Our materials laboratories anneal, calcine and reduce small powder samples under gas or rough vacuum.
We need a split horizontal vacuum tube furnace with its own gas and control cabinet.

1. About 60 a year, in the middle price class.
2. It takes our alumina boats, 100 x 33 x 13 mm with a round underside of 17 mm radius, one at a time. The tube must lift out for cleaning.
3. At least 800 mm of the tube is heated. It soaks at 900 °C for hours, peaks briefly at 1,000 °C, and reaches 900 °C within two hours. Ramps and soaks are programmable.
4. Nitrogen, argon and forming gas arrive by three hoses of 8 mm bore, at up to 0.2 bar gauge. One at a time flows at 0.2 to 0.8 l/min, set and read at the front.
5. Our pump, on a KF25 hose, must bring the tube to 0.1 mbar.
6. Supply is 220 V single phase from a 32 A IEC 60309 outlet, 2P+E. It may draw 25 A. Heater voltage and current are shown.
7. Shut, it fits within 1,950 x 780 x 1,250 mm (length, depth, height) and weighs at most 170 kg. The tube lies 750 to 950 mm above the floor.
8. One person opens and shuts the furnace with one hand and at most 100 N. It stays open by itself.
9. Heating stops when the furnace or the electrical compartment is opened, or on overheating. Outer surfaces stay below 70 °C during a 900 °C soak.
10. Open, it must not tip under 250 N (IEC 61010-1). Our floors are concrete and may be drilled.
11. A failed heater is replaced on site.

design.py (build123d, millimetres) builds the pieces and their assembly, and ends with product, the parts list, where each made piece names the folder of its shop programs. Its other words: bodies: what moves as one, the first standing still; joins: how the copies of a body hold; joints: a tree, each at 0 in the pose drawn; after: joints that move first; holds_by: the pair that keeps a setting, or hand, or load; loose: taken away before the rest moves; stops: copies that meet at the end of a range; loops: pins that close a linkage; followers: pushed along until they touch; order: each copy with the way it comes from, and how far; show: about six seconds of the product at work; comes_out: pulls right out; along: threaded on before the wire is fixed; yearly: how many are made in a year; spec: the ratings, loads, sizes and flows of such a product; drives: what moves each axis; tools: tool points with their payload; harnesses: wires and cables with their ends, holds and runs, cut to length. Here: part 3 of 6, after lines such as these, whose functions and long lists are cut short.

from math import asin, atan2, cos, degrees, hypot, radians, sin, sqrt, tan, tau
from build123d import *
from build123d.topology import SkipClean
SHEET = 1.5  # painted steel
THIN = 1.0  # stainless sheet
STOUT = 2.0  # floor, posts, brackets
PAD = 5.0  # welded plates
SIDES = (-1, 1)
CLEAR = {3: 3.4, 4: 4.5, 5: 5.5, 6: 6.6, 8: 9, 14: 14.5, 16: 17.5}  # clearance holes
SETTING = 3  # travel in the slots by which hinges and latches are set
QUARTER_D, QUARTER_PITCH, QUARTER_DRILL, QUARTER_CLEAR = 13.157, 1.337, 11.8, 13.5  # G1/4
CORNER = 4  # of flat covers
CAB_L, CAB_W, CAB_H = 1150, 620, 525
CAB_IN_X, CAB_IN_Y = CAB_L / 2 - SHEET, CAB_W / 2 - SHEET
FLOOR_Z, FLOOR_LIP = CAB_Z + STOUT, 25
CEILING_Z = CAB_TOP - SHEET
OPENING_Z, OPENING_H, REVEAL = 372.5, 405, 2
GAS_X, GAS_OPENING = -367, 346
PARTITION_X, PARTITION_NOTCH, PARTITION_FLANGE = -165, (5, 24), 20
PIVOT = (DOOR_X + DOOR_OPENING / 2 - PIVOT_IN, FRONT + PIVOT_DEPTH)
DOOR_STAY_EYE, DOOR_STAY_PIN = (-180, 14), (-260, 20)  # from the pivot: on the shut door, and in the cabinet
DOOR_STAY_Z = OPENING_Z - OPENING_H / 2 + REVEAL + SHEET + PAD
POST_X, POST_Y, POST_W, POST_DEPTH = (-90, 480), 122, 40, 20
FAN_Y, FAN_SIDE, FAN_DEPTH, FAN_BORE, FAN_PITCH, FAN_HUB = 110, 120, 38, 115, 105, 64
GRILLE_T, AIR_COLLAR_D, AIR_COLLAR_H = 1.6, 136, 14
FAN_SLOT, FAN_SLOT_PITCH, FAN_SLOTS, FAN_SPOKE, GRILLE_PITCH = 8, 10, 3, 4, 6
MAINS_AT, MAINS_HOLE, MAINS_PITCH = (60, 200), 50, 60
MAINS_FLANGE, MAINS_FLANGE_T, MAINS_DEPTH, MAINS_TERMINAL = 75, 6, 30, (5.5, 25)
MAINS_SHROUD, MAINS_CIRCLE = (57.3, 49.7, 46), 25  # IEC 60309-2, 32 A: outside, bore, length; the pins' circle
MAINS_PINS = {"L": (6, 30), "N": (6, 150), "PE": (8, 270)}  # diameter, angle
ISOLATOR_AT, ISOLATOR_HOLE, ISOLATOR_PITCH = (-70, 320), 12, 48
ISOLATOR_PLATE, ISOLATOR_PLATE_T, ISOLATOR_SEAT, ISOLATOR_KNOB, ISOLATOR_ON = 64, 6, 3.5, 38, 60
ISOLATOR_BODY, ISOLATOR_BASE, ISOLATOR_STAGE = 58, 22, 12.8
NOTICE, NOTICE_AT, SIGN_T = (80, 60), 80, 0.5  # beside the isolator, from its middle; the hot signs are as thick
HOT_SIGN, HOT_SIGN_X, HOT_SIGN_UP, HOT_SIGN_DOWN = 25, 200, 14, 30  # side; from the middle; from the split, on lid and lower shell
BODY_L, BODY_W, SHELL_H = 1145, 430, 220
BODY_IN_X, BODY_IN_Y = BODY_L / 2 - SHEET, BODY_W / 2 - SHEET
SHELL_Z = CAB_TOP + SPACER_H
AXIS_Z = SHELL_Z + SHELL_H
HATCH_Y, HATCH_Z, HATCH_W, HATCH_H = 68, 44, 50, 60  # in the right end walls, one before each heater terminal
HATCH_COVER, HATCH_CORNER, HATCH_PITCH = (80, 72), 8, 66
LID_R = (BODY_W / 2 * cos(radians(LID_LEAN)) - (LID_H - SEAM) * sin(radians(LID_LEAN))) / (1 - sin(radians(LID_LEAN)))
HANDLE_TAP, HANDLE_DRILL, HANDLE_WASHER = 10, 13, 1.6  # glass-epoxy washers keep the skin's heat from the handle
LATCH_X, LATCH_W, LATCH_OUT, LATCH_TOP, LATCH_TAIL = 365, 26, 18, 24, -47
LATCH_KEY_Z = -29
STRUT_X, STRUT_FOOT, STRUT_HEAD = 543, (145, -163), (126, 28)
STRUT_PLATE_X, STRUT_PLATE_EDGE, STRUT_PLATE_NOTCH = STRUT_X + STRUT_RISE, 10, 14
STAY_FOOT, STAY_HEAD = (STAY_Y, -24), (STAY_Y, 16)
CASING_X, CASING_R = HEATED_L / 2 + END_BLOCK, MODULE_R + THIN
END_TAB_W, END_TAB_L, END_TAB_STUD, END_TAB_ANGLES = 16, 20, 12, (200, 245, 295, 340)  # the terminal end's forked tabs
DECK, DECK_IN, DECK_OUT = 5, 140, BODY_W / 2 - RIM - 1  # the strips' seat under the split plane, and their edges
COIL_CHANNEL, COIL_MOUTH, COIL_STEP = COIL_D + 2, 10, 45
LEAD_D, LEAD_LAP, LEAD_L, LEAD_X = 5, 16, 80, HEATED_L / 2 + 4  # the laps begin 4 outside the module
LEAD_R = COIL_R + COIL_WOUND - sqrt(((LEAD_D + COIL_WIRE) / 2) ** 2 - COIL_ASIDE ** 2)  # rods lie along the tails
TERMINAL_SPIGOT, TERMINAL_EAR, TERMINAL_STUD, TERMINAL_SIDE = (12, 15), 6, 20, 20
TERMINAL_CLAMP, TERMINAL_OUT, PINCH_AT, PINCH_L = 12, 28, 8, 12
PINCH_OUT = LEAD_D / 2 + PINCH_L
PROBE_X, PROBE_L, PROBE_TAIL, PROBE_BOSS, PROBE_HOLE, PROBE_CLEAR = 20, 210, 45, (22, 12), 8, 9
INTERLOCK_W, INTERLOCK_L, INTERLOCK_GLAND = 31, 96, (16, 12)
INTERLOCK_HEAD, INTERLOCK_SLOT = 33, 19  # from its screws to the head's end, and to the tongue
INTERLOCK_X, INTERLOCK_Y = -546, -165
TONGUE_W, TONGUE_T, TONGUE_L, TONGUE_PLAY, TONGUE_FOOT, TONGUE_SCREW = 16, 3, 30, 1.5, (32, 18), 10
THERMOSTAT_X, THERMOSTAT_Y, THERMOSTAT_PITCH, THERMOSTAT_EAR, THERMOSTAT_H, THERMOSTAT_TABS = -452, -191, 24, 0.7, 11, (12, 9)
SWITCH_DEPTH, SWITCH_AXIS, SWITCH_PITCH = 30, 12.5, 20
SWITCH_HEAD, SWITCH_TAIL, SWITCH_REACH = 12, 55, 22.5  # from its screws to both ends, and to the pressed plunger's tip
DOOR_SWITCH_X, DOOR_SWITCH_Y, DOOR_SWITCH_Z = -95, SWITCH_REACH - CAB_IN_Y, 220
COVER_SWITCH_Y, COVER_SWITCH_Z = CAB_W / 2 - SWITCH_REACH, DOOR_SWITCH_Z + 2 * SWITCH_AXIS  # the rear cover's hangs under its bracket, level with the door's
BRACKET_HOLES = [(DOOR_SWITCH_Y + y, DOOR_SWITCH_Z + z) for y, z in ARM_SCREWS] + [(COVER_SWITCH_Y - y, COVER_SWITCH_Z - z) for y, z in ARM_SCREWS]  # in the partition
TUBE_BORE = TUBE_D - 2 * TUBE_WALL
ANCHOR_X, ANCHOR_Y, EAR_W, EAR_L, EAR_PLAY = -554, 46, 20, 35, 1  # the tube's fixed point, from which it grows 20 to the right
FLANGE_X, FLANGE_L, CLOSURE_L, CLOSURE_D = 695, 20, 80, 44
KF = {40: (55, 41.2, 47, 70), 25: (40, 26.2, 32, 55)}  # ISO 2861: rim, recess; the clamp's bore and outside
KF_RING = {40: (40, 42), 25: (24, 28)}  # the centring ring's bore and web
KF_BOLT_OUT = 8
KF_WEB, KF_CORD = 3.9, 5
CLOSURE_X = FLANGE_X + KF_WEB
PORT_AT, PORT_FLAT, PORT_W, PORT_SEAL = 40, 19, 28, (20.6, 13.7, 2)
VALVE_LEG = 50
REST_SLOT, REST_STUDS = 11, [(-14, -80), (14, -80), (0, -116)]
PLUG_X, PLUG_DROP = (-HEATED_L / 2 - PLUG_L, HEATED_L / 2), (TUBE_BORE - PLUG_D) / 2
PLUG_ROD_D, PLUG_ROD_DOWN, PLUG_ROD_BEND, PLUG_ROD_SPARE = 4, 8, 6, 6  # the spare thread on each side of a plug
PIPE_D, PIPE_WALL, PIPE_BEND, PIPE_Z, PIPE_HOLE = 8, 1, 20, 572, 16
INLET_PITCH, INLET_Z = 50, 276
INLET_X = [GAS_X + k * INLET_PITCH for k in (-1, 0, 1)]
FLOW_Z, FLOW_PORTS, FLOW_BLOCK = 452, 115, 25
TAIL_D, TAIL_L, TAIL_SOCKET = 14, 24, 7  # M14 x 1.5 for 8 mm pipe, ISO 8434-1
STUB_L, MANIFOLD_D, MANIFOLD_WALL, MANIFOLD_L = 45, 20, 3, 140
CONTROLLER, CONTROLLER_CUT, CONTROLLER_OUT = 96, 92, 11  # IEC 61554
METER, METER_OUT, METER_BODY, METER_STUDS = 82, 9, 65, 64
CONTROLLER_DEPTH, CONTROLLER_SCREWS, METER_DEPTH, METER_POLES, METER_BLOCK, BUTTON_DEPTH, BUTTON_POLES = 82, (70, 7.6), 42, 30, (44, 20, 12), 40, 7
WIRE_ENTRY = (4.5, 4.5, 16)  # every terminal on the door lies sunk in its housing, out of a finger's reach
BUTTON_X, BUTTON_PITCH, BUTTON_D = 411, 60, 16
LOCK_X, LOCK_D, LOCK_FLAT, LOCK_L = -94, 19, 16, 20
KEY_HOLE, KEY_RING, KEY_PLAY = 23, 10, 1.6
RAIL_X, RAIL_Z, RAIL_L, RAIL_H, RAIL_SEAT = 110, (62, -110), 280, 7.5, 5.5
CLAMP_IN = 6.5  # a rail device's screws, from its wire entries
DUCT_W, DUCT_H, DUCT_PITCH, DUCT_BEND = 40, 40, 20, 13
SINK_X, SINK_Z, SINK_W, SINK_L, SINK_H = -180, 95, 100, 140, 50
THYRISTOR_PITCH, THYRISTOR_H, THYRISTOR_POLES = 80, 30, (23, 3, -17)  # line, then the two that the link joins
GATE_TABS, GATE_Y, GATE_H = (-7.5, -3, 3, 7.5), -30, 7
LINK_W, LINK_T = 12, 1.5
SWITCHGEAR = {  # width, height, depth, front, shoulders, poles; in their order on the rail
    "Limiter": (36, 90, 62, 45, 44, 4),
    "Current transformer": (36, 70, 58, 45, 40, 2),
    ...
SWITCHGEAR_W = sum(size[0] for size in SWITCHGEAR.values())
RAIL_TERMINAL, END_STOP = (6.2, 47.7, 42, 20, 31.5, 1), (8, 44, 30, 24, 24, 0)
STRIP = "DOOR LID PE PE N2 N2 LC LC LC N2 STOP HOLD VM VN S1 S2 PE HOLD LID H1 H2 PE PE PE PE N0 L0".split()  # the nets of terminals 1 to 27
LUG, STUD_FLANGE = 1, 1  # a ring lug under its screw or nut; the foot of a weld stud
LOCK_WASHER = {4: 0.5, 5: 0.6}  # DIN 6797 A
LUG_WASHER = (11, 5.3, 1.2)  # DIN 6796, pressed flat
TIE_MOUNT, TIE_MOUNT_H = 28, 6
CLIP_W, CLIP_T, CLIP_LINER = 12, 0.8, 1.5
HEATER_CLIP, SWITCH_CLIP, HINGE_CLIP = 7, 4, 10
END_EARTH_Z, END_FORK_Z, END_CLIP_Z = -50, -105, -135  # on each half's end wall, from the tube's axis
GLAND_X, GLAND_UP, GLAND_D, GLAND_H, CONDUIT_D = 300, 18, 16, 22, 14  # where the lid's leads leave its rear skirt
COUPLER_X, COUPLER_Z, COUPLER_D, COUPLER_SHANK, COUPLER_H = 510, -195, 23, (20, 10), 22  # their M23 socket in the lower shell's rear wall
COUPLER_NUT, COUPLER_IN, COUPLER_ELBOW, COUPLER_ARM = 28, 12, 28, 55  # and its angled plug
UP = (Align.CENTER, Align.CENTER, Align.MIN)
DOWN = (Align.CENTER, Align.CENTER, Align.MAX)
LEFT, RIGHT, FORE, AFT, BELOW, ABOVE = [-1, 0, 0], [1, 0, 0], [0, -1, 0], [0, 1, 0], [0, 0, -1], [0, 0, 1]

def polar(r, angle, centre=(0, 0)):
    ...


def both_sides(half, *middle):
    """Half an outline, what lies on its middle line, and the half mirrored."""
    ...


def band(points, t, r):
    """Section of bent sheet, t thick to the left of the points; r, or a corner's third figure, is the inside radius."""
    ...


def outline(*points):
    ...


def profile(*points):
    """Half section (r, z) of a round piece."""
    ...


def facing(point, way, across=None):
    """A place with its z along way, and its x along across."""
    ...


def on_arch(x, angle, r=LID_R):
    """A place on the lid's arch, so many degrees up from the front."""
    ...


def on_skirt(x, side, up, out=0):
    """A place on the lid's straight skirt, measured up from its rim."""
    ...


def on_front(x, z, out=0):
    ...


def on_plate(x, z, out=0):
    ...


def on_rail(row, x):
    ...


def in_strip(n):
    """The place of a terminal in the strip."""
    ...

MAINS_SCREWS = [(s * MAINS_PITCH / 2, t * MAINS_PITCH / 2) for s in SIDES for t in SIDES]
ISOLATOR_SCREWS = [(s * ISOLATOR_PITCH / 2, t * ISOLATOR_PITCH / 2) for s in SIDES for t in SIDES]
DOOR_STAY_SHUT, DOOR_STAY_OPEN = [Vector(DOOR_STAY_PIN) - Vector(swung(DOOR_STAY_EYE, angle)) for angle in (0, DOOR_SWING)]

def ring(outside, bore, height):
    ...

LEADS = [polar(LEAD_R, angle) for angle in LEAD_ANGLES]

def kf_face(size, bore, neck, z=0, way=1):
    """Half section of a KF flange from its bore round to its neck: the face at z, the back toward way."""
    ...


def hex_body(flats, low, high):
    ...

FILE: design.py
def panel_tail():
    with BuildPart() as tail:
        Cylinder(TAIL_D / 2, TAIL_L, align=DOWN)
        with Locations((0, 0, -TAIL_L)):
            Cylinder(PIPE_D / 2, TAIL_SOCKET, align=UP, mode=Mode.SUBTRACT)
    return tail.part


NEEDLE_SEAT, NIPPLE_AT, BONNET, KNOB_AT, KNOB_D = 17, 23, (31, 46), 60, 34
FLOW_SEAT, FLOW_AXIS, FLOW_BONNET = 8, 14, (20, 31)
FLOW_WINDOW = FLOW_PORTS - FLOW_BLOCK
FLOW_SCREWS = [facing((s * (FLOW_BLOCK - 1) / 2, t * (FLOW_WINDOW / 2 - 4), 7), (s, 0, 0)) for s in SIDES for t in SIDES]  # in the cover's sides


def make_valve_body():
    """An angle needle valve: tail through the panel, hose nipple toward -y."""
    with BuildPart() as body:
        add([panel_tail(), hex_body(19, 0, 5), hex_body(16, 36, BONNET[1])])
        Cylinder(6.5, 37, align=UP)
        with Locations((0, 0, 7)):
            Cylinder(10, 26, align=UP)
        with Locations(facing((0, 0, NIPPLE_AT), (0, -1, 0), (1, 0, 0))):
            Cylinder(6.5, 23, align=UP)
            Cylinder(4.2, 40, align=UP)
            add(hex_body(15, 21, 26))
            with Locations((0, 0, 36)):
                Cone(6, 4.5, 5, align=UP)
            Cylinder(2, 41, align=UP, mode=Mode.SUBTRACT)
        revolve(profile((0, -TAIL_L), (1.5, -TAIL_L), (1.5, NEEDLE_SEAT), (4, NEEDLE_SEAT), (4, BONNET[0]), (3, BONNET[0]), (3, BONNET[1]), (0, BONNET[1])), Axis.Z, mode=Mode.SUBTRACT)
    return body.part


def make_valve_stem():
    with BuildPart() as stem:
        revolve(profile((0, NEEDLE_SEAT - 1.5), (0.75, NEEDLE_SEAT - 1.5), (2, NEEDLE_SEAT + 1), (2, BONNET[0] - 3), (3, BONNET[0] - 3), (3, KNOB_AT), (0, KNOB_AT)), Axis.Z)
        with Locations((0, 0, KNOB_AT)):
            Box(4, 4, 9, align=UP)
    return stem.part


def make_valve_knob():
    with BuildPart() as knob:
        with Locations((0, 0, KNOB_AT)):
            Cylinder(KNOB_D / 2, 15, align=UP)
            fillet(knob.edges().filter_by(GeomType.CIRCLE), 7)
            Box(4, 4, 9, align=UP, mode=Mode.SUBTRACT)
    return knob.part


def make_rotameter_body():
    with BuildPart() as body:
        Box(FLOW_BLOCK, FLOW_PORTS, 3, align=UP)
        with GridLocations(0, FLOW_PORTS, 1, 2):
            Box(FLOW_BLOCK, FLOW_BLOCK, FLOW_BLOCK, align=UP)
            add(panel_tail())
        with GridLocations(0, FLOW_WINDOW - 8, 1, 2):  # the cover's seats, and its slotted screws
            Box(FLOW_BLOCK - 4, 8, 8.5, align=UP)
        with Locations(FLOW_SCREWS):
            Cylinder(1, 2, align=DOWN)
            Cylinder(2.5, 1.5, align=UP)
            with Locations((0, 0, 1.5)):
                Box(6, 0.6, 1.4, mode=Mode.SUBTRACT)
        with Locations((0, FLOW_PORTS / 2)):
            add(hex_body(19, FLOW_BLOCK, FLOW_BLOCK + 11))
            Cylinder(1.5, 2 * (TAIL_L - TAIL_SOCKET), mode=Mode.SUBTRACT)
        with Locations((0, -FLOW_PORTS / 2)):
            add(hex_body(13, FLOW_BLOCK, FLOW_BONNET[1]))
            with Locations((0, 0, FLOW_BONNET[1])):
                CounterBoreHole(1.5, 3, FLOW_BONNET[1] - FLOW_SEAT)
        with Locations((0, 0, FLOW_AXIS)):
            Cylinder(1.8, FLOW_PORTS + 4, rotation=(90, 0, 0), mode=Mode.SUBTRACT)
    return body.part


def make_rotameter_scale():
    with BuildPart() as card:
        with Locations((0, 0, 3)):
            Box(FLOW_BLOCK - 4, 65, 10, align=UP)
        with Locations((0, 0, FLOW_AXIS)):
            Cylinder(5.2, FLOW_WINDOW, rotation=(90, 0, 0), mode=Mode.SUBTRACT)
        with Locations((8.5, 0, 13)), GridLocations(0, 6, 1, 10):
            Box(4, 0.5, 0.6, mode=Mode.SUBTRACT)
    return card.part


def make_rotameter_glass():
    with BuildPart() as glass, Locations(facing((0, 0, FLOW_AXIS), (0, 1, 0))):
        Cylinder(5, FLOW_WINDOW)
        Cone(2.05, 2.6, FLOW_WINDOW, mode=Mode.SUBTRACT)
    return glass.part


def make_rotameter_float():
    with BuildPart() as ball, Locations((0, 0.9 - FLOW_WINDOW / 2, FLOW_AXIS)):
        Sphere(2)
    return ball.part


def make_rotameter_cover():
    with BuildPart() as cover, Locations((0, 0, 3)):
        Box(FLOW_BLOCK - 1, FLOW_WINDOW, FLOW_BLOCK - 4, align=UP)
        Box(FLOW_BLOCK - 4, FLOW_WINDOW, FLOW_BLOCK - 5.5, align=UP, mode=Mode.SUBTRACT)
        with Locations((0, 0, -3)), Locations(FLOW_SCREWS):
            Hole(1.1, 2)
    return cover.part


def make_rotameter_needle():
    with BuildPart() as needle:
        revolve(profile((0, FLOW_SEAT - 2), (1, FLOW_SEAT - 2), (1.75, FLOW_SEAT + 1), (1.75, FLOW_BONNET[0] - 3), (3, FLOW_BONNET[0] - 3), (3, 37), (7, 37), (8, 38), (8, 52), (7, 53), (0, 53)), Axis.Z)
        with Locations((0, 0, 45)), PolarLocations(8.3, 16):
            Cylinder(0.8, 16, mode=Mode.SUBTRACT)
    return needle.part


def make_centring_ring(size):
    bore, web = KF_RING[size]
    with BuildPart() as piece:
        Cylinder(KF[size][1] / 2 - 0.1, 8)
        Cylinder(web / 2, KF_WEB)
        Hole(bore / 2)
    return piece.part


def make_centring_seal(size):
    """At its free size: the flanges squeeze it to the ring's web, by 22%."""
    with BuildPart() as seal:
        Torus((KF_RING[size][1] + KF_CORD) / 2, KF_CORD / 2)
    return seal.part


def make_clamp_jaw(size):
    """One of a KF clamp's two jaws: knuckle toward -x, forked lug toward +x."""
    rim, _, bore, outside = [d / 2 for d in KF[size]]
    flank = [(r, KF_WEB / 2 + 3 + (rim - r) * tan(radians(15))) for r in (bore - 1, rim + 1)]
    with BuildPart() as jaw:
        Cylinder(outside, 16)
        with Locations((outside + 3, 0)):
            Box(22, 18, 16)
        with Locations((-outside - 1, 0)):
            Box(11, 12, 8, align=UP)
        split(bisect_by=Plane.XZ.offset(-1), keep=Keep.BOTTOM)
        with Locations((-outside - 6.5, 0)):
            Cylinder(6, 8, align=UP)
        with Locations((outside + KF_BOLT_OUT + 2, 0)):
            Box(10, 18, 6, mode=Mode.SUBTRACT)
        revolve(profile(*flank, *[(r, -z) for r, z in reversed(flank)]), Axis.Z, mode=Mode.SUBTRACT)
        Hole(bore)
    return jaw.part


def make_clamp_bolt():
    with BuildPart() as bolt, Locations(Plane.XZ):
        Cylinder(3, 24)
        with Locations((0, 0, -9)):
            Cylinder(5, 4, align=DOWN)
        with Locations((0, 0, 9)):  # wing nut
            Cylinder(5.5, 8, align=UP)
        with Locations((0, 0, 18)):
            Box(3, 26, 10)
    return bolt.part


VACUUM_SEAT, VACUUM_BONNET = -16, (22, 44)


def make_vacuum_valve_body():
    with BuildPart() as port:  # KF25 flange
        revolve(profile(*kf_face(25, 22, 28, VALVE_LEG, -1), (14, 0), (11, 0)), Axis.Z)
    ports = (Rot(180, 0, 0), Rot(0, -90, 0))
    with BuildPart() as body:
        revolve(profile((0, -21), (22, -21), (22, 30), (12, 34), (12, VACUUM_BONNET[1]), (0, VACUUM_BONNET[1])), Axis.Z)
        with Locations(*ports):
            add(port.part)
            Cylinder(11, VALVE_LEG, align=UP, mode=Mode.SUBTRACT)
        with Locations((0, 0, VACUUM_SEAT)):
            Cylinder(19.5, VACUUM_BONNET[0] - VACUUM_SEAT, align=UP, mode=Mode.SUBTRACT)
        Hole(10 / 2)
    return body.part


def make_vacuum_valve_spindle():
    with BuildPart() as spindle:
        revolve(profile((0, VACUUM_SEAT), (15, VACUUM_SEAT), (15, VACUUM_SEAT + 5), (5, VACUUM_SEAT + 5), (5, 48), (18, 48), (20, 50), (20, 62), (18, 64), (0, 64)), Axis.Z)
        with Locations((0, 0, 56)), PolarLocations(22, 8):
            Cylinder(4, 16, mode=Mode.SUBTRACT)
    return spindle.part


GAUGE_FACE = Plane.XZ.offset(14).shift_origin((0, -14, 48))


def make_gauge_case():
    with BuildPart() as case:
        Cylinder(QUARTER_D / 2, 10, align=DOWN)
        add(hex_body(22, 0, 6))
        Box(14, 14, 20, align=UP)
        Cylinder(1.5, 24, mode=Mode.SUBTRACT)
        with Locations(GAUGE_FACE):
            Cylinder(63 / 2, 28, align=DOWN)
            Hole(29, 4)
            Cylinder(2.5, 4, align=DOWN)
            Box(1.2, 23, 1, align=(Align.CENTER, Align.MIN, Align.MAX))  # the hand
    return case.part


def make_gauge_dial():
    with BuildPart() as dial, Locations(GAUGE_FACE.offset(-3)):
        Cylinder(29, 1, align=DOWN)
        Hole(2.5)
        with PolarLocations(25, 11, -45, 297):
            Box(4, 0.6, 0.6, mode=Mode.SUBTRACT)
    return dial.part


def make_relief_valve():
    """Blows off through its cross holes if the tube is heated with the exhaust shut."""
    with BuildPart() as valve:
        Cylinder(9, 34, align=UP)
        chamfer(valve.edges().sort_by(Axis.Z)[-1], 1.5)
        Cylinder(QUARTER_D / 2, 10, align=DOWN)
        add([hex_body(22, 0, 8), hex_body(13, 34, 40)])
        Cylinder(3, 20, mode=Mode.SUBTRACT)
        with Locations((0, 0, 16)), PolarLocations(9, 4):
            Cylinder(2.5, 8, rotation=(0, 90, 0), mode=Mode.SUBTRACT)
    return valve.part


def make_boat():
    """Lies in the tube's bore, built about the tube's axis."""
    with BuildPart() as boat:
        Cylinder(TUBE_BORE / 2, 100, rotation=(0, 90, 0))
        Cylinder(TUBE_BORE / 2 - 2.5, 94, rotation=(0, 90, 0), mode=Mode.SUBTRACT)
        split(bisect_by=Plane.XY.offset(-4), keep=Keep.BOTTOM)
    return boat.part


# ---------------------------------------------------------------- Bought units: electrics


def make_mains_inlet():
    """IEC 60309-2, 32 A, 2P+E, 6 h; the flange seats on z = 0."""
    outside, bore, length = MAINS_SHROUD
    with BuildPart() as inlet:
        with BuildSketch():
            RectangleRounded(MAINS_FLANGE, MAINS_FLANGE, 7)
        extrude(amount=MAINS_FLANGE_T)
        Cylinder(MAINS_HOLE / 2 - 1, MAINS_DEPTH, align=DOWN)
        with Locations((0, 0, MAINS_FLANGE_T)):
            add(ring(outside, bore, length))
            with Locations((0, -outside / 2)):  # the key
                Cylinder(3, length, align=UP)
        for d, angle in MAINS_PINS.values():
            with Locations(facing((*polar(MAINS_CIRCLE / 2, angle), -MAINS_DEPTH), BELOW)):
                CounterBoreHole(d / 2, 4.2, MAINS_DEPTH)
            with Locations(polar(MAINS_CIRCLE / 2, angle)):
                Cylinder(*MAINS_TERMINAL, align=DOWN, mode=Mode.SUBTRACT)
        with Locations(MAINS_SCREWS):
            Hole(CLEAR[4] / 2)
    return inlet.part


def make_inlet_pin(d):
    """A contact pin, with its screw terminal sunk in the inlet's back."""
    with BuildPart() as pin:
        Cylinder(d / 2, MAINS_FLANGE_T + MAINS_SHROUD[2] - 1, align=UP)
        fillet(pin.edges().sort_by(Axis.Z)[-1], d / 3)
        Cylinder(*MAINS_TERMINAL, align=DOWN)
        with Locations((0, 0, -MAINS_DEPTH)):
            Cylinder(2.5, 17, align=UP, mode=Mode.SUBTRACT)
    return pin.part


ISOLATOR_STAGES = [-SHEET - ISOLATOR_BASE - (k + 0.5) * ISOLATOR_STAGE for k in range(2)]


def make_isolator_plate():
    with BuildPart() as plate:
        with BuildSketch():
            RectangleRounded(ISOLATOR_PLATE, ISOLATOR_PLATE, 3)
        extrude(amount=ISOLATOR_PLATE_T)
        fillet(plate.edges().group_by(Axis.Z)[-1], 1)
        with Locations((0, 0, ISOLATOR_PLATE_T)):
            CounterBoreHole(5, ISOLATOR_KNOB / 2 + 0.5, 1.5)
            with Locations(ISOLATOR_SCREWS):
                CounterBoreHole(CLEAR[4] / 2, 4.2, ISOLATOR_PLATE_T - ISOLATOR_SEAT)
            with PolarLocations(ISOLATOR_KNOB / 2 + 3, 2, 90 - ISOLATOR_ON, 2 * ISOLATOR_ON):  # on and off
                Box(3, 1, 0.8, mode=Mode.SUBTRACT)
    return plate.part


def make_isolator_body():
    with BuildPart() as body:
        with BuildSketch(Plane.XY.offset(-SHEET)):
            RectangleRounded(ISOLATOR_BODY, ISOLATOR_BODY, 4)
        extrude(amount=-ISOLATOR_BASE)
        with BuildSketch(Plane.XY.offset(-SHEET - ISOLATOR_BASE)):
            RectangleRounded(ISOLATOR_BODY, ISOLATOR_BODY - 3, 2)
        extrude(amount=-len(ISOLATOR_STAGES) * ISOLATOR_STAGE - 2)
        with Locations([(0, 0, z) for z in ISOLATOR_STAGES]), GridLocations(ISOLATOR_BODY, ISOLATOR_BODY / 2, 2, 2):  # wire entries
            Box(9, 11.5, 10, mode=Mode.SUBTRACT)
        with Locations((0, 0, -SHEET)):
            Hole(4, 6.5)
            with Locations(ISOLATOR_SCREWS):
                Hole(4 / 2, 12)
    return body.part


def make_isolator_knob():
    with BuildPart() as knob:
        with BuildSketch(Plane.XY.offset(ISOLATOR_PLATE_T + 3)):
            SlotOverall(44, 10, rotation=90)
        extrude(amount=23, taper=3)
        with Locations((0, 0, ISOLATOR_PLATE_T + 3)):
            Cylinder(ISOLATOR_KNOB / 2, 4.3, align=DOWN)
            Cylinder(3.9, 16.5, align=DOWN)
            with Locations((0, 12, 23)):  # the pointer
                Box(1.2, 13, 0.8, mode=Mode.SUBTRACT)
    return knob.part


def make_isolator_notice():
    with BuildPart() as notice:
        with BuildSketch():
            RectangleRounded(*NOTICE, CORNER)
        extrude(amount=SIGN_T)
    return notice.part


def make_hot_sign():
    with BuildPart() as sign:
        with BuildSketch() as blank:
            add(outline(*[polar(HOT_SIGN / sqrt(3), 90 + 120 * k) for k in range(3)]))
            fillet(blank.vertices(), 2)
        extrude(amount=SIGN_T)
    return sign.part


def make_controller_case():
    with BuildPart() as case:
        Box(CONTROLLER, CONTROLLER, CONTROLLER_OUT, align=UP)
        fillet(case.edges().filter_by(Axis.Z), 2)
        Box(CONTROLLER_CUT - 0.6, CONTROLLER_CUT - 0.6, CONTROLLER_DEPTH, align=DOWN)
        with Locations((0, 0, -CONTROLLER_DEPTH)), GridLocations(*CONTROLLER_SCREWS, 2, 10):
            Box(*WIRE_ENTRY, mode=Mode.SUBTRACT)
    return case.part


def make_controller_display():
    with BuildPart() as display, Locations((0, 14, CONTROLLER_OUT)):
        Box(CONTROLLER - 4, 64, 1, align=UP)
    return display.part


def make_controller_keys():
    with BuildPart() as keys, Locations((0, -32, CONTROLLER_OUT)):
        Box(CONTROLLER - 4, 28, 1, align=UP)
        with Locations((0, 3)), GridLocations(21, 0, 4, 1):
            Cylinder(6.5, 2.5, align=UP)
    return keys.part


def make_controller_clamp():
    with BuildPart() as clamp, Locations((0, 0, -SHEET)):
        Box(CONTROLLER + 2, CONTROLLER + 2, 12, align=DOWN)
        Box(CONTROLLER_CUT - 0.6, CONTROLLER_CUT - 0.6, 12, align=DOWN, mode=Mode.SUBTRACT)
    return clamp.part


METER_WINDOW = [(-35, -34), (9, -34), (35, -6), (35, 35), (-35, 35)]
METER_PIVOT = (24, -22)
METER_MASK = [(-35, -34), (9, -34), (35, -6), (35, 35), (29, 35), (29, -3), (15, -7), (7, -18), (5, -28), (-35, -28)]  # the raised plate that covers the movement


def make_meter_case():
    with BuildPart() as case:
        Box(METER, METER, METER_OUT, align=UP)
        fillet(case.edges().filter_by(Axis.Z), 2)
        extrude(Pos(0, 0, 3) * outline(*METER_WINDOW), METER_OUT, mode=Mode.SUBTRACT)
        with Locations((*METER_PIVOT, 5.5)):  # the hand at zero
            Box(54, 1.6, 1, align=(Align.MAX, Align.CENTER, Align.CENTER))
        Cylinder(METER_BODY / 2, METER_DEPTH, align=DOWN)
        with Locations([(s * METER_STUDS / 2, s * METER_STUDS / 2) for s in SIDES]):
            Cylinder(3 / 2, 12, align=DOWN)
        with Locations((0, 0, -METER_DEPTH - METER_BLOCK[2] / 2)):  # the terminal block, entered from below
            Box(*METER_BLOCK)
            with GridLocations(METER_POLES, 0, 2, 1):
                with Locations((0, -METER_BLOCK[1] / 2)):
                    Box(*WIRE_ENTRY, rotation=(90, 0, 0), mode=Mode.SUBTRACT)
                with Locations((0, 0, -METER_BLOCK[2] / 2)):  # clamp screws
                    Hole(2, 2)
    return case.part


def make_meter_dial():
    with BuildPart() as dial:
        extrude(Pos(0, 0, 3) * outline(*METER_WINDOW), 1)
        with Locations((*METER_PIVOT, 4)), PolarLocations(50, 16, 90, 96):
            Box(6, 0.6, 0.6, mode=Mode.SUBTRACT)
        extrude(Pos(0, 0, 4) * outline(*METER_MASK), 3)
        with Locations((0, METER_PIVOT[1], 5.5)):
            Box(METER, 3, 1.4, mode=Mode.SUBTRACT)
    return dial.part


def make_meter_glass():
    with BuildPart() as glass:
        extrude(Pos(0, 0, METER_OUT - 1.5) * outline(*METER_WINDOW), 1)
    return glass.part


def make_button_body():
    """The 16 mm holder of lamp and buttons, with two shrouded screw terminals behind."""
    with BuildPart() as body:
        Cylinder(9.5, 5, align=UP)
        Cylinder(BUTTON_D / 2, BUTTON_DEPTH, align=DOWN)
        with Locations((0, 0, -4)):
            Cylinder(5.05, 9, align=UP, mode=Mode.SUBTRACT)
        with Locations((0, 0, 2)):
            Cylinder(8.3, 3, align=UP, mode=Mode.SUBTRACT)
        with Locations((0, 0, -BUTTON_DEPTH)), GridLocations(BUTTON_POLES, 0, 2, 1):
            Box(*WIRE_ENTRY, mode=Mode.SUBTRACT)
        with Locations([facing((s * BUTTON_D / 2, 0, 11 - BUTTON_DEPTH), (s, 0, 0)) for s in SIDES]):  # clamp screws
            Hole(2, 2)
    return body.part


def make_button_cap(travel):
    with BuildPart() as cap:
        revolve(profile((0, travel - 4), (5, travel - 4), (5, travel + 2), (8.2, travel + 2), (8.2, 11), (0, 11)), Axis.Z)
        fillet(cap.edges().filter_by(GeomType.CIRCLE).sort_by(Axis.Z)[-1], 2)
    return cap.part


def make_fan_frame():
    """Blows toward -z, through the face on z = 0."""
    with BuildPart() as frame:
        with BuildSketch(Plane.XY, Plane.XY.offset(FAN_DEPTH - 5)):
            RectangleRounded(FAN_SIDE, FAN_SIDE, 6)
        extrude(amount=5)
        Cylinder(FAN_SIDE / 2 - 0.2, FAN_DEPTH, align=UP)
        Hole(FAN_BORE / 2)
        Cylinder(FAN_HUB / 2, 5, align=UP)
        Cylinder(FAN_HUB / 2 - 8, FAN_DEPTH - 8, align=UP)  # stator
        with PolarLocations((FAN_BORE + FAN_HUB) / 4, 3, -90):
            Box((FAN_BORE - FAN_HUB) / 2 + 2, 5, 5, align=UP)
        with PolarLocations((hypot(FAN_PITCH, FAN_PITCH) + FAN_SIDE) / 4, 4, 45):  # the corners' ribs
            Box(17, 2, FAN_DEPTH, align=UP)
        with GridLocations(FAN_PITCH, FAN_PITCH, 2, 2):
            Cylinder(4.5, FAN_DEPTH, align=UP)
            Hole(4.3 / 2)
    return frame.part


def make_fan_rotor():
    with BuildPart() as rotor:
        with Locations((0, 0, 5.5)):
            Cylinder(FAN_HUB / 2, FAN_DEPTH - 7, align=UP)
        with Locations((0, 0, 21)), PolarLocations(41, 5):
            Box(25, 42, 1.5, rotation=(38, 0, 0))
        Cylinder(FAN_HUB / 2 - 7.95, FAN_DEPTH - 7.95, align=UP, mode=Mode.SUBTRACT)
    return rotor.part


def make_fan_grille():
    """Rings and a plate over the hub, welded on a wire cross."""
    with BuildPart() as grille:
        with BuildSketch():
            with PolarLocations(0, 2, 45, 180):
                Rectangle(hypot(FAN_PITCH, FAN_PITCH), 2 * GRILLE_T)
            with GridLocations(FAN_PITCH, FAN_PITCH, 2, 2):
                Circle(4.5)
                Circle(CLEAR[4] / 2, mode=Mode.SUBTRACT)
        with BuildSketch(Plane.XY.offset(GRILLE_T)):
            for r in range(FAN_SIDE // 2 - 2, FAN_HUB // 2, -GRILLE_PITCH):
                Circle(r + GRILLE_T / 2)
                Circle(r - GRILLE_T / 2, mode=Mode.SUBTRACT)
            Circle(FAN_HUB / 2 + 2)
        extrude(amount=GRILLE_T)
    return grille.part


def make_switch_body():
    with BuildPart() as body:
        with Locations((0, SWITCH_HEAD)):
            Box(31, SWITCH_HEAD + SWITCH_TAIL, SWITCH_DEPTH, align=(Align.CENTER, Align.MAX, Align.MIN))
        with Locations(Rot(180, 0, 0)), GridLocations(SWITCH_PITCH, 0, 2, 1):
            CounterBoreHole(4.3 / 2, 3, 1.5)
        with Locations(facing((0, SWITCH_HEAD, SWITCH_AXIS), (0, 1, 0))):
            Hole(4.05, 30)
    return body.part


def make_switch_plunger():
    with BuildPart() as plunger:
        with Locations(facing((0, SWITCH_REACH - 4, SWITCH_AXIS), (0, 1, 0))):
            Cylinder(4, 34.5, align=DOWN)
            Sphere(4)
    return plunger.part


def make_lid_switch_body():
    """The tongue, as it is drawn out, forces both contacts open; a finger can't close them. Its back lies on z = 0, and its head is turned that way."""
    with BuildPart() as body:
        with Locations((0, INTERLOCK_HEAD)):
            Box(INTERLOCK_W, INTERLOCK_L, INTERLOCK_W, align=(Align.CENTER, Align.MAX, Align.MIN))
        fillet(body.edges().filter_by(Axis.Z), 2)
        with Locations(facing((0, INTERLOCK_HEAD - INTERLOCK_L, INTERLOCK_W / 2), FORE)):
            add(hex_body(INTERLOCK_GLAND[0], 0, INTERLOCK_GLAND[1]))
        with Locations((0, INTERLOCK_SLOT)):
            Box(TONGUE_W + 2 * TONGUE_PLAY, TONGUE_T + 2 * TONGUE_PLAY, INTERLOCK_W - 6, align=UP, mode=Mode.SUBTRACT)
        with GridLocations(SWITCH_PITCH, 0, 2, 1):
            Hole(4.3 / 2)
    return body.part

def make_lid_switch_tongue():
    """Its foot lies on z = 0, and has slots by which it is set."""
    with BuildPart() as tongue:
        Box(TONGUE_W, TONGUE_T, TONGUE_L, align=DOWN)
        chamfer(tongue.edges().group_by(Axis.Z)[0], 1)
        with BuildSketch():
            with Locations((0, -TONGUE_T / 2)):
                RectangleRounded(*TONGUE_FOOT, 2, align=(Align.CENTER, Align.MIN))
            with Locations((0, TONGUE_SCREW)), GridLocations(SWITCH_PITCH, 0, 2, 1):
                SlotOverall(CLEAR[4] + SETTING, CLEAR[4], rotation=90, mode=Mode.SUBTRACT)
        extrude(amount=-TONGUE_T)
        with Locations((0, 0, 7 - TONGUE_L)):  # the eye that turns the switch's cam
            Box(TONGUE_W / 2, TONGUE_T, 6, mode=Mode.SUBTRACT)
    return tongue.part


def make_thermostat():
    """Its sensing cap lies on z = 0."""
    with BuildPart() as thermostat:
        with BuildSketch():
            SlotCenterToCenter(THERMOSTAT_PITCH, 8)
            Circle(10)
            with GridLocations(THERMOSTAT_PITCH, 0, 2, 1):
                Circle(CLEAR[3] / 2, mode=Mode.SUBTRACT)
        extrude(amount=THERMOSTAT_EAR)
        Cylinder(17 / 2, 2, align=UP)
        Cylinder(15 / 2, THERMOSTAT_H, align=UP)
        with Locations((0, 0, THERMOSTAT_H)), GridLocations(THERMOSTAT_TABS[0], 0, 2, 1):
            Box(0.8, 6.3, THERMOSTAT_TABS[1], align=UP)
    return thermostat.part


def make_lid_socket():
    """M23, with its live contacts sunk in the insert; the hexagon seats on z = 0."""
    with BuildPart() as socket:
        add(hex_body(25, 0, 5))
        Cylinder(COUPLER_D / 2, COUPLER_H, align=UP)
        Cylinder(COUPLER_SHANK[0] / 2, COUPLER_SHANK[1], align=DOWN)
        with Locations((0, 0, COUPLER_H)), PolarLocations(6, 6):
            Hole(1.1, COUPLER_IN)
    return socket.part


def make_lid_plug():
    """Built about the socket's mouth; the conduit leaves along x."""
    with BuildPart() as plug:
        Cylinder(COUPLER_NUT / 2 - 1, COUPLER_ELBOW + COUPLER_NUT / 2, align=UP)
        fillet(plug.edges().sort_by(Axis.Z)[-1], 2)
        Cylinder(COUPLER_NUT / 2, 2 * COUPLER_IN)  # the coupling nut
        Cylinder(COUPLER_D / 2, COUPLER_IN, align=DOWN, mode=Mode.SUBTRACT)
        with Locations(facing((0, 0, COUPLER_ELBOW), RIGHT)):
            Cylinder(10, COUPLER_ARM - 1, align=UP)
            add(hex_body(22, COUPLER_ARM - 14, COUPLER_ARM))
    return plug.part


def make_thermocouple():
    with BuildPart() as probe:
        Cylinder(3, PROBE_L, align=DOWN)
        Cylinder(QUARTER_D / 2, 12, align=DOWN)
        add(hex_body(17, 0, 8))
        Cylinder(4.5, PROBE_TAIL, align=UP)
    return probe.part


PINCH = facing((PINCH_OUT, 0, PINCH_AT), (1, 0, 0))


def make_element_terminal():
    """A porcelain lead-through that carries the clamp."""
    with BuildPart() as block:
        Box(TERMINAL_SIDE, TERMINAL_SIDE, TERMINAL_OUT - 2, align=UP)
        with Locations((0, -TERMINAL_STUD / 2 + 1)):
            Box(TERMINAL_SIDE, TERMINAL_STUD + 18, TERMINAL_EAR, align=UP)
        fillet(block.edges().filter_by(Axis.Z).group_by(Axis.Y)[-1] + block.edges().filter_by(Axis.Z).group_by(Axis.Y)[0], 2)
        Cylinder(TERMINAL_SPIGOT[0] / 2, TERMINAL_SPIGOT[1], align=DOWN)
        Hole(LEAD_D / 2 + 0.25)
        with Locations((0, 0, 3)):
            Box(TERMINAL_CLAMP, TERMINAL_CLAMP, TERMINAL_OUT, align=UP, mode=Mode.SUBTRACT)
        with Locations(Rot(180, 0, 0)), Locations((0, TERMINAL_STUD)):
            CounterBoreHole(CLEAR[4] / 2, 3, 1.5)
        with Locations(PINCH):
            Cylinder(CLEAR[4] / 2, 2 * PINCH_OUT - TERMINAL_CLAMP, mode=Mode.SUBTRACT)
    return block.part


def make_terminal_clamp():
    """A screw pinches the lead-out in its bore; the wire's lug is bolted to its end."""
    with BuildPart() as clamp:
        with Locations((0, 0, TERMINAL_OUT)):
            Box(TERMINAL_CLAMP, TERMINAL_CLAMP, TERMINAL_OUT - 3, align=DOWN)
        Hole(LEAD_D / 2)
        with Locations(PINCH):
            Cylinder(4 / 2, PINCH_OUT, align=DOWN, mode=Mode.SUBTRACT)
    return clamp.part


def make_din_rail():
    with BuildPart() as rail:
        extrude(Plane.YZ * band(both_sides([(-17.5, RAIL_H - THIN), (-13.5, RAIL_H - THIN), (-13.5, 0)]), THIN, 0.8), RAIL_L / 2, both=True)  # EN 60715
        with GridLocations(RAIL_L - 20, 0, 2, 1):
            Hole(CLEAR[4] / 2)
    return rail.part


def entry_height(shoulders):
    return RAIL_SEAT + shoulders / 2


def rail_slot(width):
    """The room that a device leaves for the rail, EN 60715."""
    with BuildPart() as slot:
        Box(width, 32, RAIL_SEAT, align=UP)
        with Locations((0, 0, RAIL_SEAT)):
            Box(width, 35.2, 1.1, align=DOWN)
    return slot.part


def make_rail_device(width, height, depth, front, shoulders, poles):
    with BuildPart() as device:
        Box(width, height, shoulders + RAIL_SEAT, align=UP)
        Box(width, front, depth + RAIL_SEAT, align=UP)
        add(rail_slot(width), mode=Mode.SUBTRACT)
        if poles:
            mouth = min(width / poles - 1.6, 8)
            with Locations((0, 0, entry_height(shoulders))), GridLocations(width / poles, height, poles, 2):  # wire entries
                Box(mouth, 16, 8, mode=Mode.SUBTRACT)
            with Locations((0, 0, shoulders + RAIL_SEAT)), GridLocations(width / poles, height - 2 * CLAMP_IN, poles, 2):  # clamp screws
                Cylinder(0.45 * mouth, 3, align=DOWN, mode=Mode.SUBTRACT)
                Box(0.8, 0.8 * mouth, 4, align=DOWN, mode=Mode.SUBTRACT)
    return device.part


def make_breaker(name):
    width, _, depth, *_ = SWITCHGEAR[name]
    with BuildPart() as breaker:
        add(make_rail_device(*SWITCHGEAR[name]))
        with Locations((0, -6, depth + RAIL_SEAT - 2)):  # the toggle, on
            Cylinder(6, width - 5, rotation=(0, 90, 0))
            Box(width - 5, 4, 14, rotation=(-40, 0, 0), align=UP)
    return breaker.part


def make_fuse_holder(name):
    width, _, depth, front, *_ = SWITCHGEAR[name]
    with BuildPart() as holder:
        add(make_rail_device(*SWITCHGEAR[name]))
        with Locations((0, 0, depth + RAIL_SEAT)):  # the carrier and its grip
            Box(width - 4, front - 4, 2, align=UP)
            with Locations((0, front / 2 - 5)):
                Box(width - 4, 6, 8, align=UP)
    return holder.part


def make_contactor():
    with BuildPart() as contactor:
        add(make_rail_device(*SWITCHGEAR["Contactor"]))
        with Locations((0, 0, SWITCHGEAR["Contactor"][2] + RAIL_SEAT)):  # the armature's window
            Box(22, 12, 4, align=DOWN, mode=Mode.SUBTRACT)
            Box(10, 6, 4, align=DOWN)
    return contactor.part


def make_limiter():
    with BuildPart() as limiter:
        add(make_rail_device(*SWITCHGEAR["Limiter"]))
        with Locations((0, 10, SWITCHGEAR["Limiter"][2] + RAIL_SEAT)):  # display; set and reset keys
            Box(28, 13, 1, align=DOWN, mode=Mode.SUBTRACT)
            with Locations((0, -20)), GridLocations(10, 0, 3, 1):
                Cylinder(3, 1.5, align=UP)
    return limiter.part


JUMPER_TOP, JUMPER_PIN = RAIL_TERMINAL[2] + RAIL_SEAT, (2.5, 31)
YOKE, YOKE_WINDOW, YOKE_SCREW = (4.6, 9, 9), (3.6, 5), 13
YOKE_SPAN, YOKE_Z = RAIL_TERMINAL[1] - 2 * CLAMP_IN, entry_height(RAIL_TERMINAL[4])
BAR_TOP, BAR_T, EARTH_FOOT = YOKE_Z - YOKE_WINDOW[1] / 2, 1.2, [(20, 2), (20, RAIL_SEAT + 3), (5, RAIL_SEAT + 6)]


def make_terminal_bar():
    """The current bar inside a rail terminal, with a clamping yoke and its screw at each end."""
    with BuildPart() as bar:
        with Locations((0, 0, BAR_TOP)):
            Box(YOKE[0], YOKE_SPAN, BAR_T, align=DOWN)
        Hole(JUMPER_PIN[0] / 2)
        with Locations((0, 0, YOKE_Z)), GridLocations(0, YOKE_SPAN, 1, 2):
            Box(*YOKE)
            Cylinder(2, YOKE_SCREW, align=UP)
            Box(YOKE_WINDOW[0], YOKE[1], YOKE_WINDOW[1], mode=Mode.SUBTRACT)
            with Locations((0, 0, YOKE_SCREW)):
                Box(0.8, 4, 2.5, mode=Mode.SUBTRACT)
    return bar.part


def make_earth_bar():
    """The same with a foot that grips both flanges of the rail."""
    with BuildPart() as bar:
        add(make_terminal_bar())
        extrude(Plane.YZ * outline(*both_sides([*EARTH_FOOT, (EARTH_FOOT[-1][0], BAR_TOP)])), 1.5, both=True)
        add(rail_slot(YOKE[0]), mode=Mode.SUBTRACT)
    return bar.part


def make_rail_terminal(bar):
    """The housing round such a bar."""
    with BuildPart() as terminal:
        add(make_rail_device(*RAIL_TERMINAL))
        with Locations((0, 0, YOKE_Z)), GridLocations(0, YOKE_SPAN, 1, 2):
            Box(*YOKE, mode=Mode.SUBTRACT)
            Cylinder(2.2, JUMPER_TOP, align=UP, mode=Mode.SUBTRACT)
        add(bar, mode=Mode.SUBTRACT)
        with Locations((0, 0, JUMPER_TOP)):
            Hole(JUMPER_PIN[0] / 2, JUMPER_PIN[1] + 1)
    return terminal.part


def make_jumper(poles):
    """Built about its first pin."""
    with BuildPart() as jumper, Locations([(k * RAIL_TERMINAL[0], 0, JUMPER_TOP) for k in range(poles)]):
        Box(RAIL_TERMINAL[0], 4, 4, align=UP)
        Cylinder(JUMPER_PIN[0] / 2, JUMPER_PIN[1], align=DOWN)
    return jumper.part


def make_wire_duct(length):
    with BuildPart() as duct:
        Box(length, DUCT_W, DUCT_H, align=UP)
        with Locations((0, 0, 2)):
            Box(length, DUCT_W - 3, DUCT_H, align=UP, mode=Mode.SUBTRACT)
        with Locations((0, 0, 8)), GridLocations(DUCT_PITCH, 0, length // DUCT_PITCH - 1, 1):
            Box(12, DUCT_W, DUCT_H, align=UP, mode=Mode.SUBTRACT)
        with GridLocations(length / 2 - 30, 0, 3, 1):
            Hole(CLEAR[4] / 2)
    return duct.part


def make_duct_cover(length):
    with BuildPart() as cover, Locations((0, 0, DUCT_H)):
        with Locations((0, 0, 1.5)):
            Box(length, DUCT_W + 3, 7, align=DOWN)
        Box(length, DUCT_W, 7, align=DOWN, mode=Mode.SUBTRACT)
    return cover.part


def make_thyristor_module():
    with BuildPart() as module:
        Box(20, 92, 6, align=UP)
        Box(20, 68, THYRISTOR_H, align=UP)
        with GridLocations(0, THYRISTOR_PITCH, 1, 2):
            Hole(CLEAR[5] / 2)
        with Locations([(0, y, THYRISTOR_H) for y in THYRISTOR_POLES]):
            Hole(5 / 2, 10)
        with Locations([(x, GATE_Y, THYRISTOR_H) for x in GATE_TABS]):
            Box(0.8, 2.8, GATE_H, align=UP)
    return module.part


def make_tie_mount():
    """The bundle lies along x, and the tie passes under the bridge."""
    with BuildPart() as mount:
        with BuildSketch():
            RectangleRounded(TIE_MOUNT, TIE_MOUNT, 2)
        extrude(amount=2)
        Box(12, 10, TIE_MOUNT_H, align=UP)
        with Locations((0, 0, 2)):
            Box(6, 10, 2.2, align=UP, mode=Mode.SUBTRACT)
    return mount.part


def make_lock_washer(d):
    """DIN 6797 A, pressed flat."""
    with BuildPart() as washer:
        add(ring(2 * d, d + 0.3, LOCK_WASHER[d]))
        with PolarLocations(d, 8):
            Box(d / 2, d / 4, LOCK_WASHER[d], align=UP, mode=Mode.SUBTRACT)
    return washer.part


def clip_axis(d):
    """Where a P-clip holds its bundle, from its stud."""
    return (0, d / 2 + 7.5, d / 2 + CLIP_LINER + CLIP_T)


def make_p_clip(d):
    """Band and lining as one, about its stud; the bundle runs along x."""
    _, y, z = clip_axis(d)
    with BuildPart() as clip:
        Cylinder(CLIP_W / 2, 2 * CLIP_T, align=UP)
        with BuildSketch(Plane.YZ):
            Rectangle(y, 2 * CLIP_T, align=Align.MIN)
            with Locations((y, z)):
                Circle(z)
                Circle(d / 2, mode=Mode.SUBTRACT)
        extrude(amount=CLIP_W / 2, both=True)
        Hole(5.6 / 2)
    return clip.part


# ---------------------------------------------------------------- Assembly

OVER, ABOUT = Rot(180, 0, 0), Rot(0, 0, 180)
LOWER = Pos(0, 0, AXIS_Z)
UPPER = LOWER * OVER
HALVES = (LOWER, UPPER)
LATCHES = [Pos(s * LATCH_X, -BODY_W / 2, AXIS_Z) * ABOUT for s in SIDES]
HANDLE_PAD_SEAT = LID_R - SHEET - 0.12  # the pad's edges lie on the skin's curve
HANDLE_SEAT = HANDLE_PAD_SEAT - PAD - HANDLE_WASHER
LOCK = on_front(LOCK_X, OPENING_Z)
LATCH_LOCK = facing((LATCH_X, -BODY_W / 2 - LATCH_OUT, AXIS_Z + LATCH_KEY_Z), (0, -1, 0), (1, 0, 0))
ON_KEY = Pos(0, -KEY_PLAY - KEY_RING, KEY_HOLE)
ON_RING = facing((0, -2 * (KEY_PLAY + KEY_RING) - KEY_HOLE, KEY_HOLE), (0, 1, 0), (1, 0, 0))
PORT_X = CLOSURE_X + PORT_AT
EXHAUST_STUB_Z = AXIS_Z - PORT_FLAT + TAIL_SOCKET - STUB_L
EXHAUST = facing((PORT_X, 0, EXHAUST_STUB_Z - TAIL_L + TAIL_SOCKET), (0, 0, -1), (1, 0, 0))
GAUGE = Pos(PORT_X, 0, AXIS_Z + PORT_FLAT)
RELIEF = facing((PORT_X, PORT_FLAT, AXIS_Z), AFT, RIGHT)
ON_SEAL = Pos(0, 0, PORT_SEAL[2])
VALVES = [on_front(x, INLET_Z) for x in INLET_X] + [EXHAUST]
ROTAMETER = on_front(GAS_X, FLOW_Z)
KF40_JOINT = facing((FLANGE_X + KF_WEB / 2, 0, AXIS_Z), (1, 0, 0), (0, 1, 0))
KF25_JOINT = Pos(CLOSURE_L + KF_WEB, 0, 0) * KF40_JOINT
REST_SEATS = [LOWER * facing((BODY_L / 2, y, z), RIGHT, AFT) for y, z in REST_STUDS]
PLUGS = [facing((x, 0, AXIS_Z - PLUG_DROP), RIGHT, ABOVE) for x in PLUG_X]
PLUG_RODS = [plug * Pos(-PLUG_ROD_DOWN, 0) for plug in PLUGS]
ANCHORS = [LOWER * Pos(ANCHOR_X, s * ANCHOR_Y) * Rot(0, 0, 180 * (s < 0)) for s in SIDES]
PROBES = [facing((s * PROBE_X, 0, CEILING_Z - PROBE_BOSS[1]), BELOW, RIGHT) for s in SIDES]
FANS = [facing((0, s * FAN_Y, CEILING_Z), (0, 0, -1), (0, -1, 0)) for s in SIDES]
INTERLOCK = LOWER * Pos(INTERLOCK_X, INTERLOCK_Y, -DECK) * OVER
THERMOSTAT = LOWER * Pos(THERMOSTAT_X, THERMOSTAT_Y, -DECK) * OVER
SWITCH_BRACKETS = [Pos(DOOR_SWITCH_X, DOOR_SWITCH_Y, DOOR_SWITCH_Z), Pos(DOOR_SWITCH_X, COVER_SWITCH_Y, COVER_SWITCH_Z) * OVER]
DOOR_SWITCH, COVER_SWITCH = SWITCHES = [place * ABOUT for place in SWITCH_BRACKETS]
BRACKET_SCREWS = [facing((PARTITION_X + SHEET, y, z), RIGHT, AFT) for y, z in BRACKET_HOLES]
HOT_SIGNS = [LOWER * on_skirt(s * HOT_SIGN_X, -1, HOT_SIGN_UP) for s in SIDES] + [
    LOWER * facing((s * HOT_SIGN_X, -BODY_W / 2, -HOT_SIGN_DOWN), FORE, RIGHT) for s in SIDES]  # two on the lid, two on the shell
MAINS = facing((CAB_L / 2, *MAINS_AT), RIGHT, AFT)
INLET_PINS = {net: MAINS * Pos(*polar(MAINS_CIRCLE / 2, angle)) for net, (_, angle) in MAINS_PINS.items()}
ISOLATOR = facing((CAB_L / 2, *ISOLATOR_AT), RIGHT, AFT)
PIVOTS = [facing((*PIVOT, OPENING_Z + s * OPENING_H / 2), (0, 0, -s)) for s in SIDES]
BALL_STUDS = [facing((s * STRUT_PLATE_X, y, AXIS_Z + z), (-s, 0, 0)) for y, z in (STRUT_FOOT, STRUT_HEAD) for s in SIDES]
STAY_SCREWS = [LOWER * facing((s * STRUT_PLATE_X, *at), (-s, 0, 0), BELOW) for at in (STAY_FOOT, STAY_HEAD) for s in SIDES]  # two in the shell, two in the lid
DOOR_STAY_SCREWS = [Pos(*PIVOT, DOOR_STAY_Z) * facing((x, y, 0), ABOVE, DOOR_STAY_SHUT) for x, y in (DOOR_STAY_PIN, DOOR_STAY_EYE)]
HATCHES = [LOWER * facing((BODY_L / 2, s * HATCH_Y, t * HATCH_Z), RIGHT, AFT) for t in SIDES for s in SIDES]  # two in the shell, two in the lid
HATCH_SCREWS = [hatch * Pos(s * HATCH_PITCH / 2, 0) for hatch in HATCHES for s in SIDES]
TERMINALS = [half * facing((CASING_X + THIN, y, z), (1, 0, 0), (0, 1, 0)) for half in HALVES for y, z in LEADS]
BRIDGES = [facing((s * LEAD_X, *polar(LEAD_R * cos(radians(COIL_STEP / 2)), a)), (s, 0, 0), (0, *polar(1, a + 90)))
           for s, a in ((-1, 270 - COIL_STEP), (1, 270), (-1, 270 + COIL_STEP))]
END_STUDS = [half * facing((CASING_X - END_TAB_STUD, *polar(CASING_R, a)), (0, *polar(1, a)), RIGHT) for half in HALVES for a in END_TAB_ANGLES]
GLAND = LOWER * on_skirt(GLAND_X, 1, GLAND_UP)
COUPLER = LOWER * facing((COUPLER_X, BODY_W / 2, COUPLER_Z), AFT, LEFT)
END_STOPS = [on_rail(row, s * (width + END_STOP[0]) / 2) for row, width in enumerate((SWITCHGEAR_W, len(STRIP) * RAIL_TERMINAL[0])) for s in SIDES]
FEED_THROUGHS = [in_strip(n) for n, net in enumerate(STRIP, 1) if net != "PE"]
RAIL_EARTHS = [in_strip(n) for n, net in enumerate(STRIP, 1) if net == "PE"]
THYRISTOR = on_plate(SINK_X, SINK_Z, SINK_H)
POLES = [THYRISTOR * Pos(0, y, THYRISTOR_H + LINK_T * (k > 0)) for k, y in enumerate(THYRISTOR_POLES)]
POWER_LUGS = [place * Pos(0, 0, TERMINAL_OUT + LUG) for place in TERMINALS] + [pole * Pos(0, 0, LUG) for pole in POLES]
ON_LUG_WASHER = Pos(0, 0, LUG_WASHER[2])
SHELL_FLOOR = SHELL_Z + SHEET
CLIP_SEAT = LID_R - SHEET - 0.06  # the rim of the stud's flange melts into the skin's curve
TIES = {  # the bundle lies along each place's x
    **{name: facing((x, y, FLOOR_Z), ABOVE, along) for name, x, y, along in (
        ("floor 1", 305, 0, AFT), ("floor 2", 385, -95, (-1, 1, 0)), ("floor 3", 200, 0, (1, 1, 0)), ("floor 4", 90, -80, (2, 1, 0)), ("floor 5", -30, -140, (2, 1, 0)),
        ("floor 6", 110, 130, (-5, 1, 0)), ("floor 7", -30, 150, (-4, 1, 0)))},
    **{name: facing((x, y, CEILING_Z), BELOW, along) for name, x, y, along in (
        ("ceiling 1", 110, -40, AFT), ("ceiling 2", -105, -30, AFT), ("ceiling 3", -20, -205, RIGHT),
        ("ceiling 4", 190, -205, RIGHT), ("ceiling 5", 190, -60, (1, -1, 0)), ("ceiling 6", 150, 25, RIGHT))},
    **{name: facing((x, POST_Y - STOUT, z), FORE, ABOVE) for name, x, z in (("plate 1", -85, 310), ("plate 2", -85, 490), ("plate 3", 470, 255))},
    **{name: facing((x, POST_Y, z), AFT, ABOVE) for name, x, z in (("back 1", 210, 240), ("back 2", 120, 490), ("back 3", 370, 240), ("back 4", 430, 520))},
    **{name: facing((x, -CAB_IN_Y, z), AFT, along) for name, x, z, along in (
        ("door 1", 460, 385, ABOVE), ("door 2", 375, 330, RIGHT), ("door 3", 275, 330, RIGHT), ("door 4", 185, 330, RIGHT),
        ("door 5", 290, 535, RIGHT), ("door 6", 150, 535, RIGHT))},
}
HEATER_CLIPS = {
    "shell end": LOWER * facing((BODY_IN_X, -clip_axis(HEATER_CLIP)[1], END_CLIP_Z), LEFT, ABOVE),
    "shell rear": facing((COUPLER_X + clip_axis(HEATER_CLIP)[1], 120, SHELL_FLOOR), ABOVE, AFT),
    "lid rear": LOWER * on_arch(GLAND_X + clip_axis(HEATER_CLIP)[1], 150, CLIP_SEAT) * Rot(180, 0, 90),
    "lid side": LOWER * on_arch(385, 135, CLIP_SEAT) * OVER,
    "lid top": LOWER * on_arch(525, 126, CLIP_SEAT) * OVER * Rot(0, 0, 30),
    "lid end": UPPER * facing((BODY_IN_X, -clip_axis(HEATER_CLIP)[1], END_CLIP_Z), LEFT, ABOVE),
}
SWITCH_CLIPS = {
    **{f"shell floor {n}": facing((x, -195, SHELL_FLOOR), ABOVE, RIGHT) for n, x in enumerate(range(400, -500, -285), 1)},
    "switch": LOWER * facing((-BODY_IN_X, -150, END_CLIP_Z), RIGHT, BELOW),
}
HINGE_CLIPS = {  # at both ends of the two loops that cross to the door
    name: facing(at, way, along) * Pos(0, -clip_axis(HINGE_CLIP)[1]) for name, at, way, along in (
        ("floor clip", (460, -190, FLOOR_Z), ABOVE, AFT), ("ceiling clip", (400, -180, CEILING_Z), BELOW, LEFT),
        ("door foot", (460, -CAB_IN_Y, 275), AFT, ABOVE), ("door head", (430, -CAB_IN_Y, 535), AFT, LEFT))}
CLIPS = {**HEATER_CLIPS, **SWITCH_CLIPS, **HINGE_CLIPS}
